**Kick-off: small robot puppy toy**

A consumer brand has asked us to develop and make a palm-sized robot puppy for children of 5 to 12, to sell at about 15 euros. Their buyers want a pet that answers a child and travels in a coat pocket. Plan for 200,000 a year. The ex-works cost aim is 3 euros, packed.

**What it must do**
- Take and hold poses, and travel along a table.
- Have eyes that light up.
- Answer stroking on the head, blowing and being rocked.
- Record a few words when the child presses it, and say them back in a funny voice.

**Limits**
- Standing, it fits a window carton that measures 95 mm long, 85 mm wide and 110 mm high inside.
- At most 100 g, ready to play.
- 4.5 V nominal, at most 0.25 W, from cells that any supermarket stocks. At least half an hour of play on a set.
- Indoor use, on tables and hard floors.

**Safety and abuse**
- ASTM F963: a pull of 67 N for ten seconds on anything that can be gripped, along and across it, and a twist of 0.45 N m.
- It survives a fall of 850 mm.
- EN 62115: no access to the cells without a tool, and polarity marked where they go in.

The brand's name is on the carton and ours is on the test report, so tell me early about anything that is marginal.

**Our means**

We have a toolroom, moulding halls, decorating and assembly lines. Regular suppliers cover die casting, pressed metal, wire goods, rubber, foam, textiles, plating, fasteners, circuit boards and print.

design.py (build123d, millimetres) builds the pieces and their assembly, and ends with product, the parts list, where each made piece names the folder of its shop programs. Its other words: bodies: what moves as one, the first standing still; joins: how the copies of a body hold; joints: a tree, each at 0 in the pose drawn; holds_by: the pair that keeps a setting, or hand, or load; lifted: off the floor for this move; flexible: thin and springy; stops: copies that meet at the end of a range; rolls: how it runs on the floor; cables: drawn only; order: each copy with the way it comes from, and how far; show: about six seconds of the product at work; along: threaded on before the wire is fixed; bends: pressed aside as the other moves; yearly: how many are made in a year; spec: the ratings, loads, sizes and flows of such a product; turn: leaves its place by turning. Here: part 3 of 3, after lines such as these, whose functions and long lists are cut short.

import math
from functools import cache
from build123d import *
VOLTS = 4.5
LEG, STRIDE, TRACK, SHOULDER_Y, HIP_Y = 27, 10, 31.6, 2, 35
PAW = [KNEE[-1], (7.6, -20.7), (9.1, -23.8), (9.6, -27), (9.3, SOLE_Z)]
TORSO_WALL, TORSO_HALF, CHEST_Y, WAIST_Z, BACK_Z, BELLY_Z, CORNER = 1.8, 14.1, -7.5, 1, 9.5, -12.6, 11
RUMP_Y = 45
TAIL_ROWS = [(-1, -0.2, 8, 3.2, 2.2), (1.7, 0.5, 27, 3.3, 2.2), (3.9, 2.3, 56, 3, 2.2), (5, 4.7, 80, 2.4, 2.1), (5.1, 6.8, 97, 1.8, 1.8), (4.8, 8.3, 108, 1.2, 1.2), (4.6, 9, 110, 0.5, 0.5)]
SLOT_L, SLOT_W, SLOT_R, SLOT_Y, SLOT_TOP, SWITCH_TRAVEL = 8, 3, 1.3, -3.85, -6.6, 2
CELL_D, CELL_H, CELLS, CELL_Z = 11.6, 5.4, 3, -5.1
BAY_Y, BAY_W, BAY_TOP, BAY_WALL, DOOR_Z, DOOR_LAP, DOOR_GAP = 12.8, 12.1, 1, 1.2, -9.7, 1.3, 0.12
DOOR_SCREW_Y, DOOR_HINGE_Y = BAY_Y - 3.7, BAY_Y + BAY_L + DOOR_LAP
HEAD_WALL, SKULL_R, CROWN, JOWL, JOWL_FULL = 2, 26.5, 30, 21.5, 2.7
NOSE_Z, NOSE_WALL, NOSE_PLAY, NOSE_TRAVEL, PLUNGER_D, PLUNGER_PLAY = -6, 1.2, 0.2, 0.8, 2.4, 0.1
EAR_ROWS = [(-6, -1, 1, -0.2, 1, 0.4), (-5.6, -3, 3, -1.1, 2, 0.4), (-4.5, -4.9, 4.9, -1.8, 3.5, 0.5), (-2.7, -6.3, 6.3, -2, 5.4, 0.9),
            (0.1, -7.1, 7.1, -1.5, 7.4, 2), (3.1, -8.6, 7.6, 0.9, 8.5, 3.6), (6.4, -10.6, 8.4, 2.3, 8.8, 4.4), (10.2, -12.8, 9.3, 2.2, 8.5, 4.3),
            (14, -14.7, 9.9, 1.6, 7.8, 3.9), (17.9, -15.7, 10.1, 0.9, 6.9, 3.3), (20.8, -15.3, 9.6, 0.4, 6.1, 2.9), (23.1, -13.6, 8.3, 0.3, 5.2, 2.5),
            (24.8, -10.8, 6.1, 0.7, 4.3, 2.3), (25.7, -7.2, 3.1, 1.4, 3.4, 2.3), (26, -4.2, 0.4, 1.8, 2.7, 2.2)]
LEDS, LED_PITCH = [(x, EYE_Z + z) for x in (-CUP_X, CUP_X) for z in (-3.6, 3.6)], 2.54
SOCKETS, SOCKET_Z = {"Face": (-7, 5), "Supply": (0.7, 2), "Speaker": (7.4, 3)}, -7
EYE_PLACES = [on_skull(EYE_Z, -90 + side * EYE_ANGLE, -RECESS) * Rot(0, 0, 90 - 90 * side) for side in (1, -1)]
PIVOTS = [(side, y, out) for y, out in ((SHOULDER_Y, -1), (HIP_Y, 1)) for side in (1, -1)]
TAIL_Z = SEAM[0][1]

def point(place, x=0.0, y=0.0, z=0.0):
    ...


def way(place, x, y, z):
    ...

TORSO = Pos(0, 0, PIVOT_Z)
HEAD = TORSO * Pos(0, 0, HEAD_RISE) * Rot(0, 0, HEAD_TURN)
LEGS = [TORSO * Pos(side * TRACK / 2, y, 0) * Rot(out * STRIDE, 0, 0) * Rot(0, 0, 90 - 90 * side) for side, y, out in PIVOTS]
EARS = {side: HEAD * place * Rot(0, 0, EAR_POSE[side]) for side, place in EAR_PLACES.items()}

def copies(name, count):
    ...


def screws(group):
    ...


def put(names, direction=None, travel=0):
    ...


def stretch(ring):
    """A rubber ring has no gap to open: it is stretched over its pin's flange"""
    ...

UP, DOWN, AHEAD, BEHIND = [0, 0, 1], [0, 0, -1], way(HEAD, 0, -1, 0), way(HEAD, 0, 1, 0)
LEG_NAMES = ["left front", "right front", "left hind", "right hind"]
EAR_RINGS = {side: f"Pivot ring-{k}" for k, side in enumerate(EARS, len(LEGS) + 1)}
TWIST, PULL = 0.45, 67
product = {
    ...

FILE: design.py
    # Each shell lies in a nest that also carries what is laid in its half bores (legs and tail; ears and torso) until the other shell is screwed on.
    "order": [
        *[{"group": f"{name} leg", "steps": [put(f"Leg-{k}"), put(f"Roller-{k}", way(place, -1, 0, 0), 16), put(f"Leg cover-{k}", way(place, -1, 0, 0), 14), put(f"Leg screw-{k}", way(place, -1, 0, 0), 14),
                                             stretch(f"Pivot ring-{k}")]} for k, (name, place) in enumerate(zip(LEG_NAMES, LEGS), 1)],
        *[{"group": f"{side} ear", "steps": [put(f"{side.capitalize()} ear-1"), stretch(ring)]} for side, ring in EAR_RINGS.items()],
        {"group": "switch", "steps": [put("Switch board-1"), put(["Slide switch-1", "Switch slider-1"], DOWN, 5), put("Switch knob-1", DOWN, 5)]},
        {"group": "key", "steps": [put("Nose cushion-1"), put("Contact pill-1", BEHIND, 4)]},  # the pill lies in the cushion's mould

        {"group": "muzzle", "steps": [put("Muzzle-1"), put("Nose-1", BEHIND, 20)]},
        {"group": "microphone", "steps": [put("Microphone sleeve-1"), put("Microphone-1", BEHIND, 5)]},
        {"group": "frame", "steps": [put("Inner frame-1"), put("@microphone", BEHIND, 10)]},
        {"group": "main board", "steps": [put("Main board-1"), put(copies("Eye LED", len(LEDS)), AHEAD, 6), put(["Ball switch-1", *[f"{name} socket-1" for name in SOCKETS]], BEHIND, 6)]},
        {"group": "face", "steps": [
            put("Front head shell-1"), put("@muzzle", AHEAD, 20), put("@key", BEHIND, 28), put("Nose board-1", BEHIND, 25), put(screws("nose"), BEHIND, 30),
            *[put(f"Eye mask-{k}", way(HEAD * place, 0, 0, 1), 10) for k, place in enumerate(EYE_PLACES, 1)], put("Visor-1", AHEAD, 25),
            {"put": ["Touch foil-1"], "path": [[0, 0, -2.5], [12 * v for v in BEHIND]]}, put("@frame", BEHIND, 28), put("@main board", BEHIND, 16), put(screws("frame"), BEHIND, 15), put("Face plug-1", BEHIND, 8),
            put("@left ear", BEHIND, 20), put("@right ear", BEHIND, 20)]},
        {"group": "mount", "steps": [put("Speaker mount-1"), put("Speaker pad-1", BEHIND, 5)]},
        {"group": "back", "steps": [put("Rear head shell-1"), put("Speaker-1", AHEAD, 26), put("@mount", AHEAD, 22), put(screws("speaker"), AHEAD, 24)]},
        {"group": "minus contact", "steps": [put("Cell contact-2"), put("Cell spring-1", [0, -1, 0], 5)]},
        put("Lower torso-1"), put("Door nut-1", UP, 12), put("Cell contact-1", DOWN, 20), put("@minus contact", DOWN, 20), put("@switch", UP, 16),
        *[{**put(f"@{name} leg", UP, 16), "turn": {"at": point(place), "axis": [out, 0, 0], "angle": 90 - STRIDE}} for name, place, (_, _, out) in zip(LEG_NAMES, LEGS, PIVOTS)],
        put("Tail-1", UP, 10),
        put("Upper torso-1", UP, 20), put("Collar-1", UP, 16), put(screws("torso"), DOWN, 20), stretch("Neck ring-1"),
        put("Lead sleeve-1", UP, 10),  # it is shrunk onto the two leads before they are fed up the neck
        put("@face", AHEAD, 30), put("Supply plug-1", BEHIND, 8), put("Speaker plug-1", BEHIND, 8), {"put": ["@back"], "path": [[14 * v for v in BEHIND], [0, 0, 55]]}, put(screws("head"), BEHIND, 35),
        *[put(cell, DOWN, 16) for cell in copies("Cell", CELLS)],
        put("Retaining washer-1", DOWN, 8),  # it is pushed onto the screw behind the door, and the three go on as one
        {"put": ["Cell door-1"], "turn": {"at": point(TORSO, 0, DOOR_HINGE_Y, BELLY_Z), "axis": [1, 0, 0], "angle": 12}, "path": [[0, -1.3, -0.15], [0, 0, -6]]},
        put("Door screw-1", DOWN, 12),
    ],
    "show": [
        {"move": {"power": -SWITCH_TRAVEL}, "seconds": 0.3}, {"move": {"power": 0}, "seconds": 0.3}, {"light": True, "seconds": 0.3},
        {"move": {"roll": 60}, "seconds": 1.2},
        {"move": {"nose": NOSE_TRAVEL}, "seconds": 0.3},
        {"move": {"nose": 0, "neck": 35, "left ear": -15, "right ear": 25}, "seconds": 0.7},
        {"move": {"neck": -20, "left ear": 38, "right ear": -25, "left shoulder": -70, "right hip": 50}, "seconds": 0.9},
        {"move": {"left shoulder": 0, "right hip": 0}, "seconds": 0.5},
        {"move": {"neck": 25, "left ear": -12, "right ear": 22, "right shoulder": -70, "left hip": 50}, "seconds": 0.8},
        {"move": {"neck": 0, "left ear": 0, "right ear": 0, "right shoulder": 0, "left hip": 0}, "seconds": 0.7},
    ],
    "spec": {"grams": 80, "size": [85, None, 96], "volts": VOLTS, "watts": 0.25, "run_hours": 0.5, "use": "toy, indoor", "drop_mm": 850, "loads": [
        *[{"joint": joint, "newton_metres": TWIST} for joint in ("neck", "left ear", "left shoulder", "left hip")],
        {"on": "Leg-1", "newtons": PULL, "way": [1, 0, 0], "at": point(LEGS[0], 6)},
        {"on": "Left ear-1", "newtons": PULL, "way": way(EARS["left"], 0, 0, 1), "at": point(EARS["left"], 0, 0, 6)},
        {"on": "Front head shell-1", "newtons": PULL, "way": UP, "at": point(HEAD, 0, -1, CROWN)},
        *[{"on": f"Leg-{k + 1}", "newtons": PULL, "way": [1, 0, 0], "at": point(LEGS[k], PAW[3][0], 0, -LEG)} for k in (0, 2)],
        *[{"on": "Left ear-1", "newtons": PULL, "way": way(EARS["left"], 0, 0, out), "at": point(EARS["left"], EAR_ROWS[-4][0], 0, EAR_ROWS[-4][4])} for out in (1, -1)],
        *[{"on": "Tail-1", "newtons": PULL, "way": pull, "at": point(TORSO, 0, RUMP_Y + TAIL_ROWS[-3][0], TAIL_Z + TAIL_ROWS[-3][1])} for pull in ([1, 0, 0], [0, 1, 0])],
        {"on": "Cell door-1", "newtons": PULL, "way": DOWN, "at": point(TORSO, 0, BAY_Y, BELLY_Z)},
    ]},
}
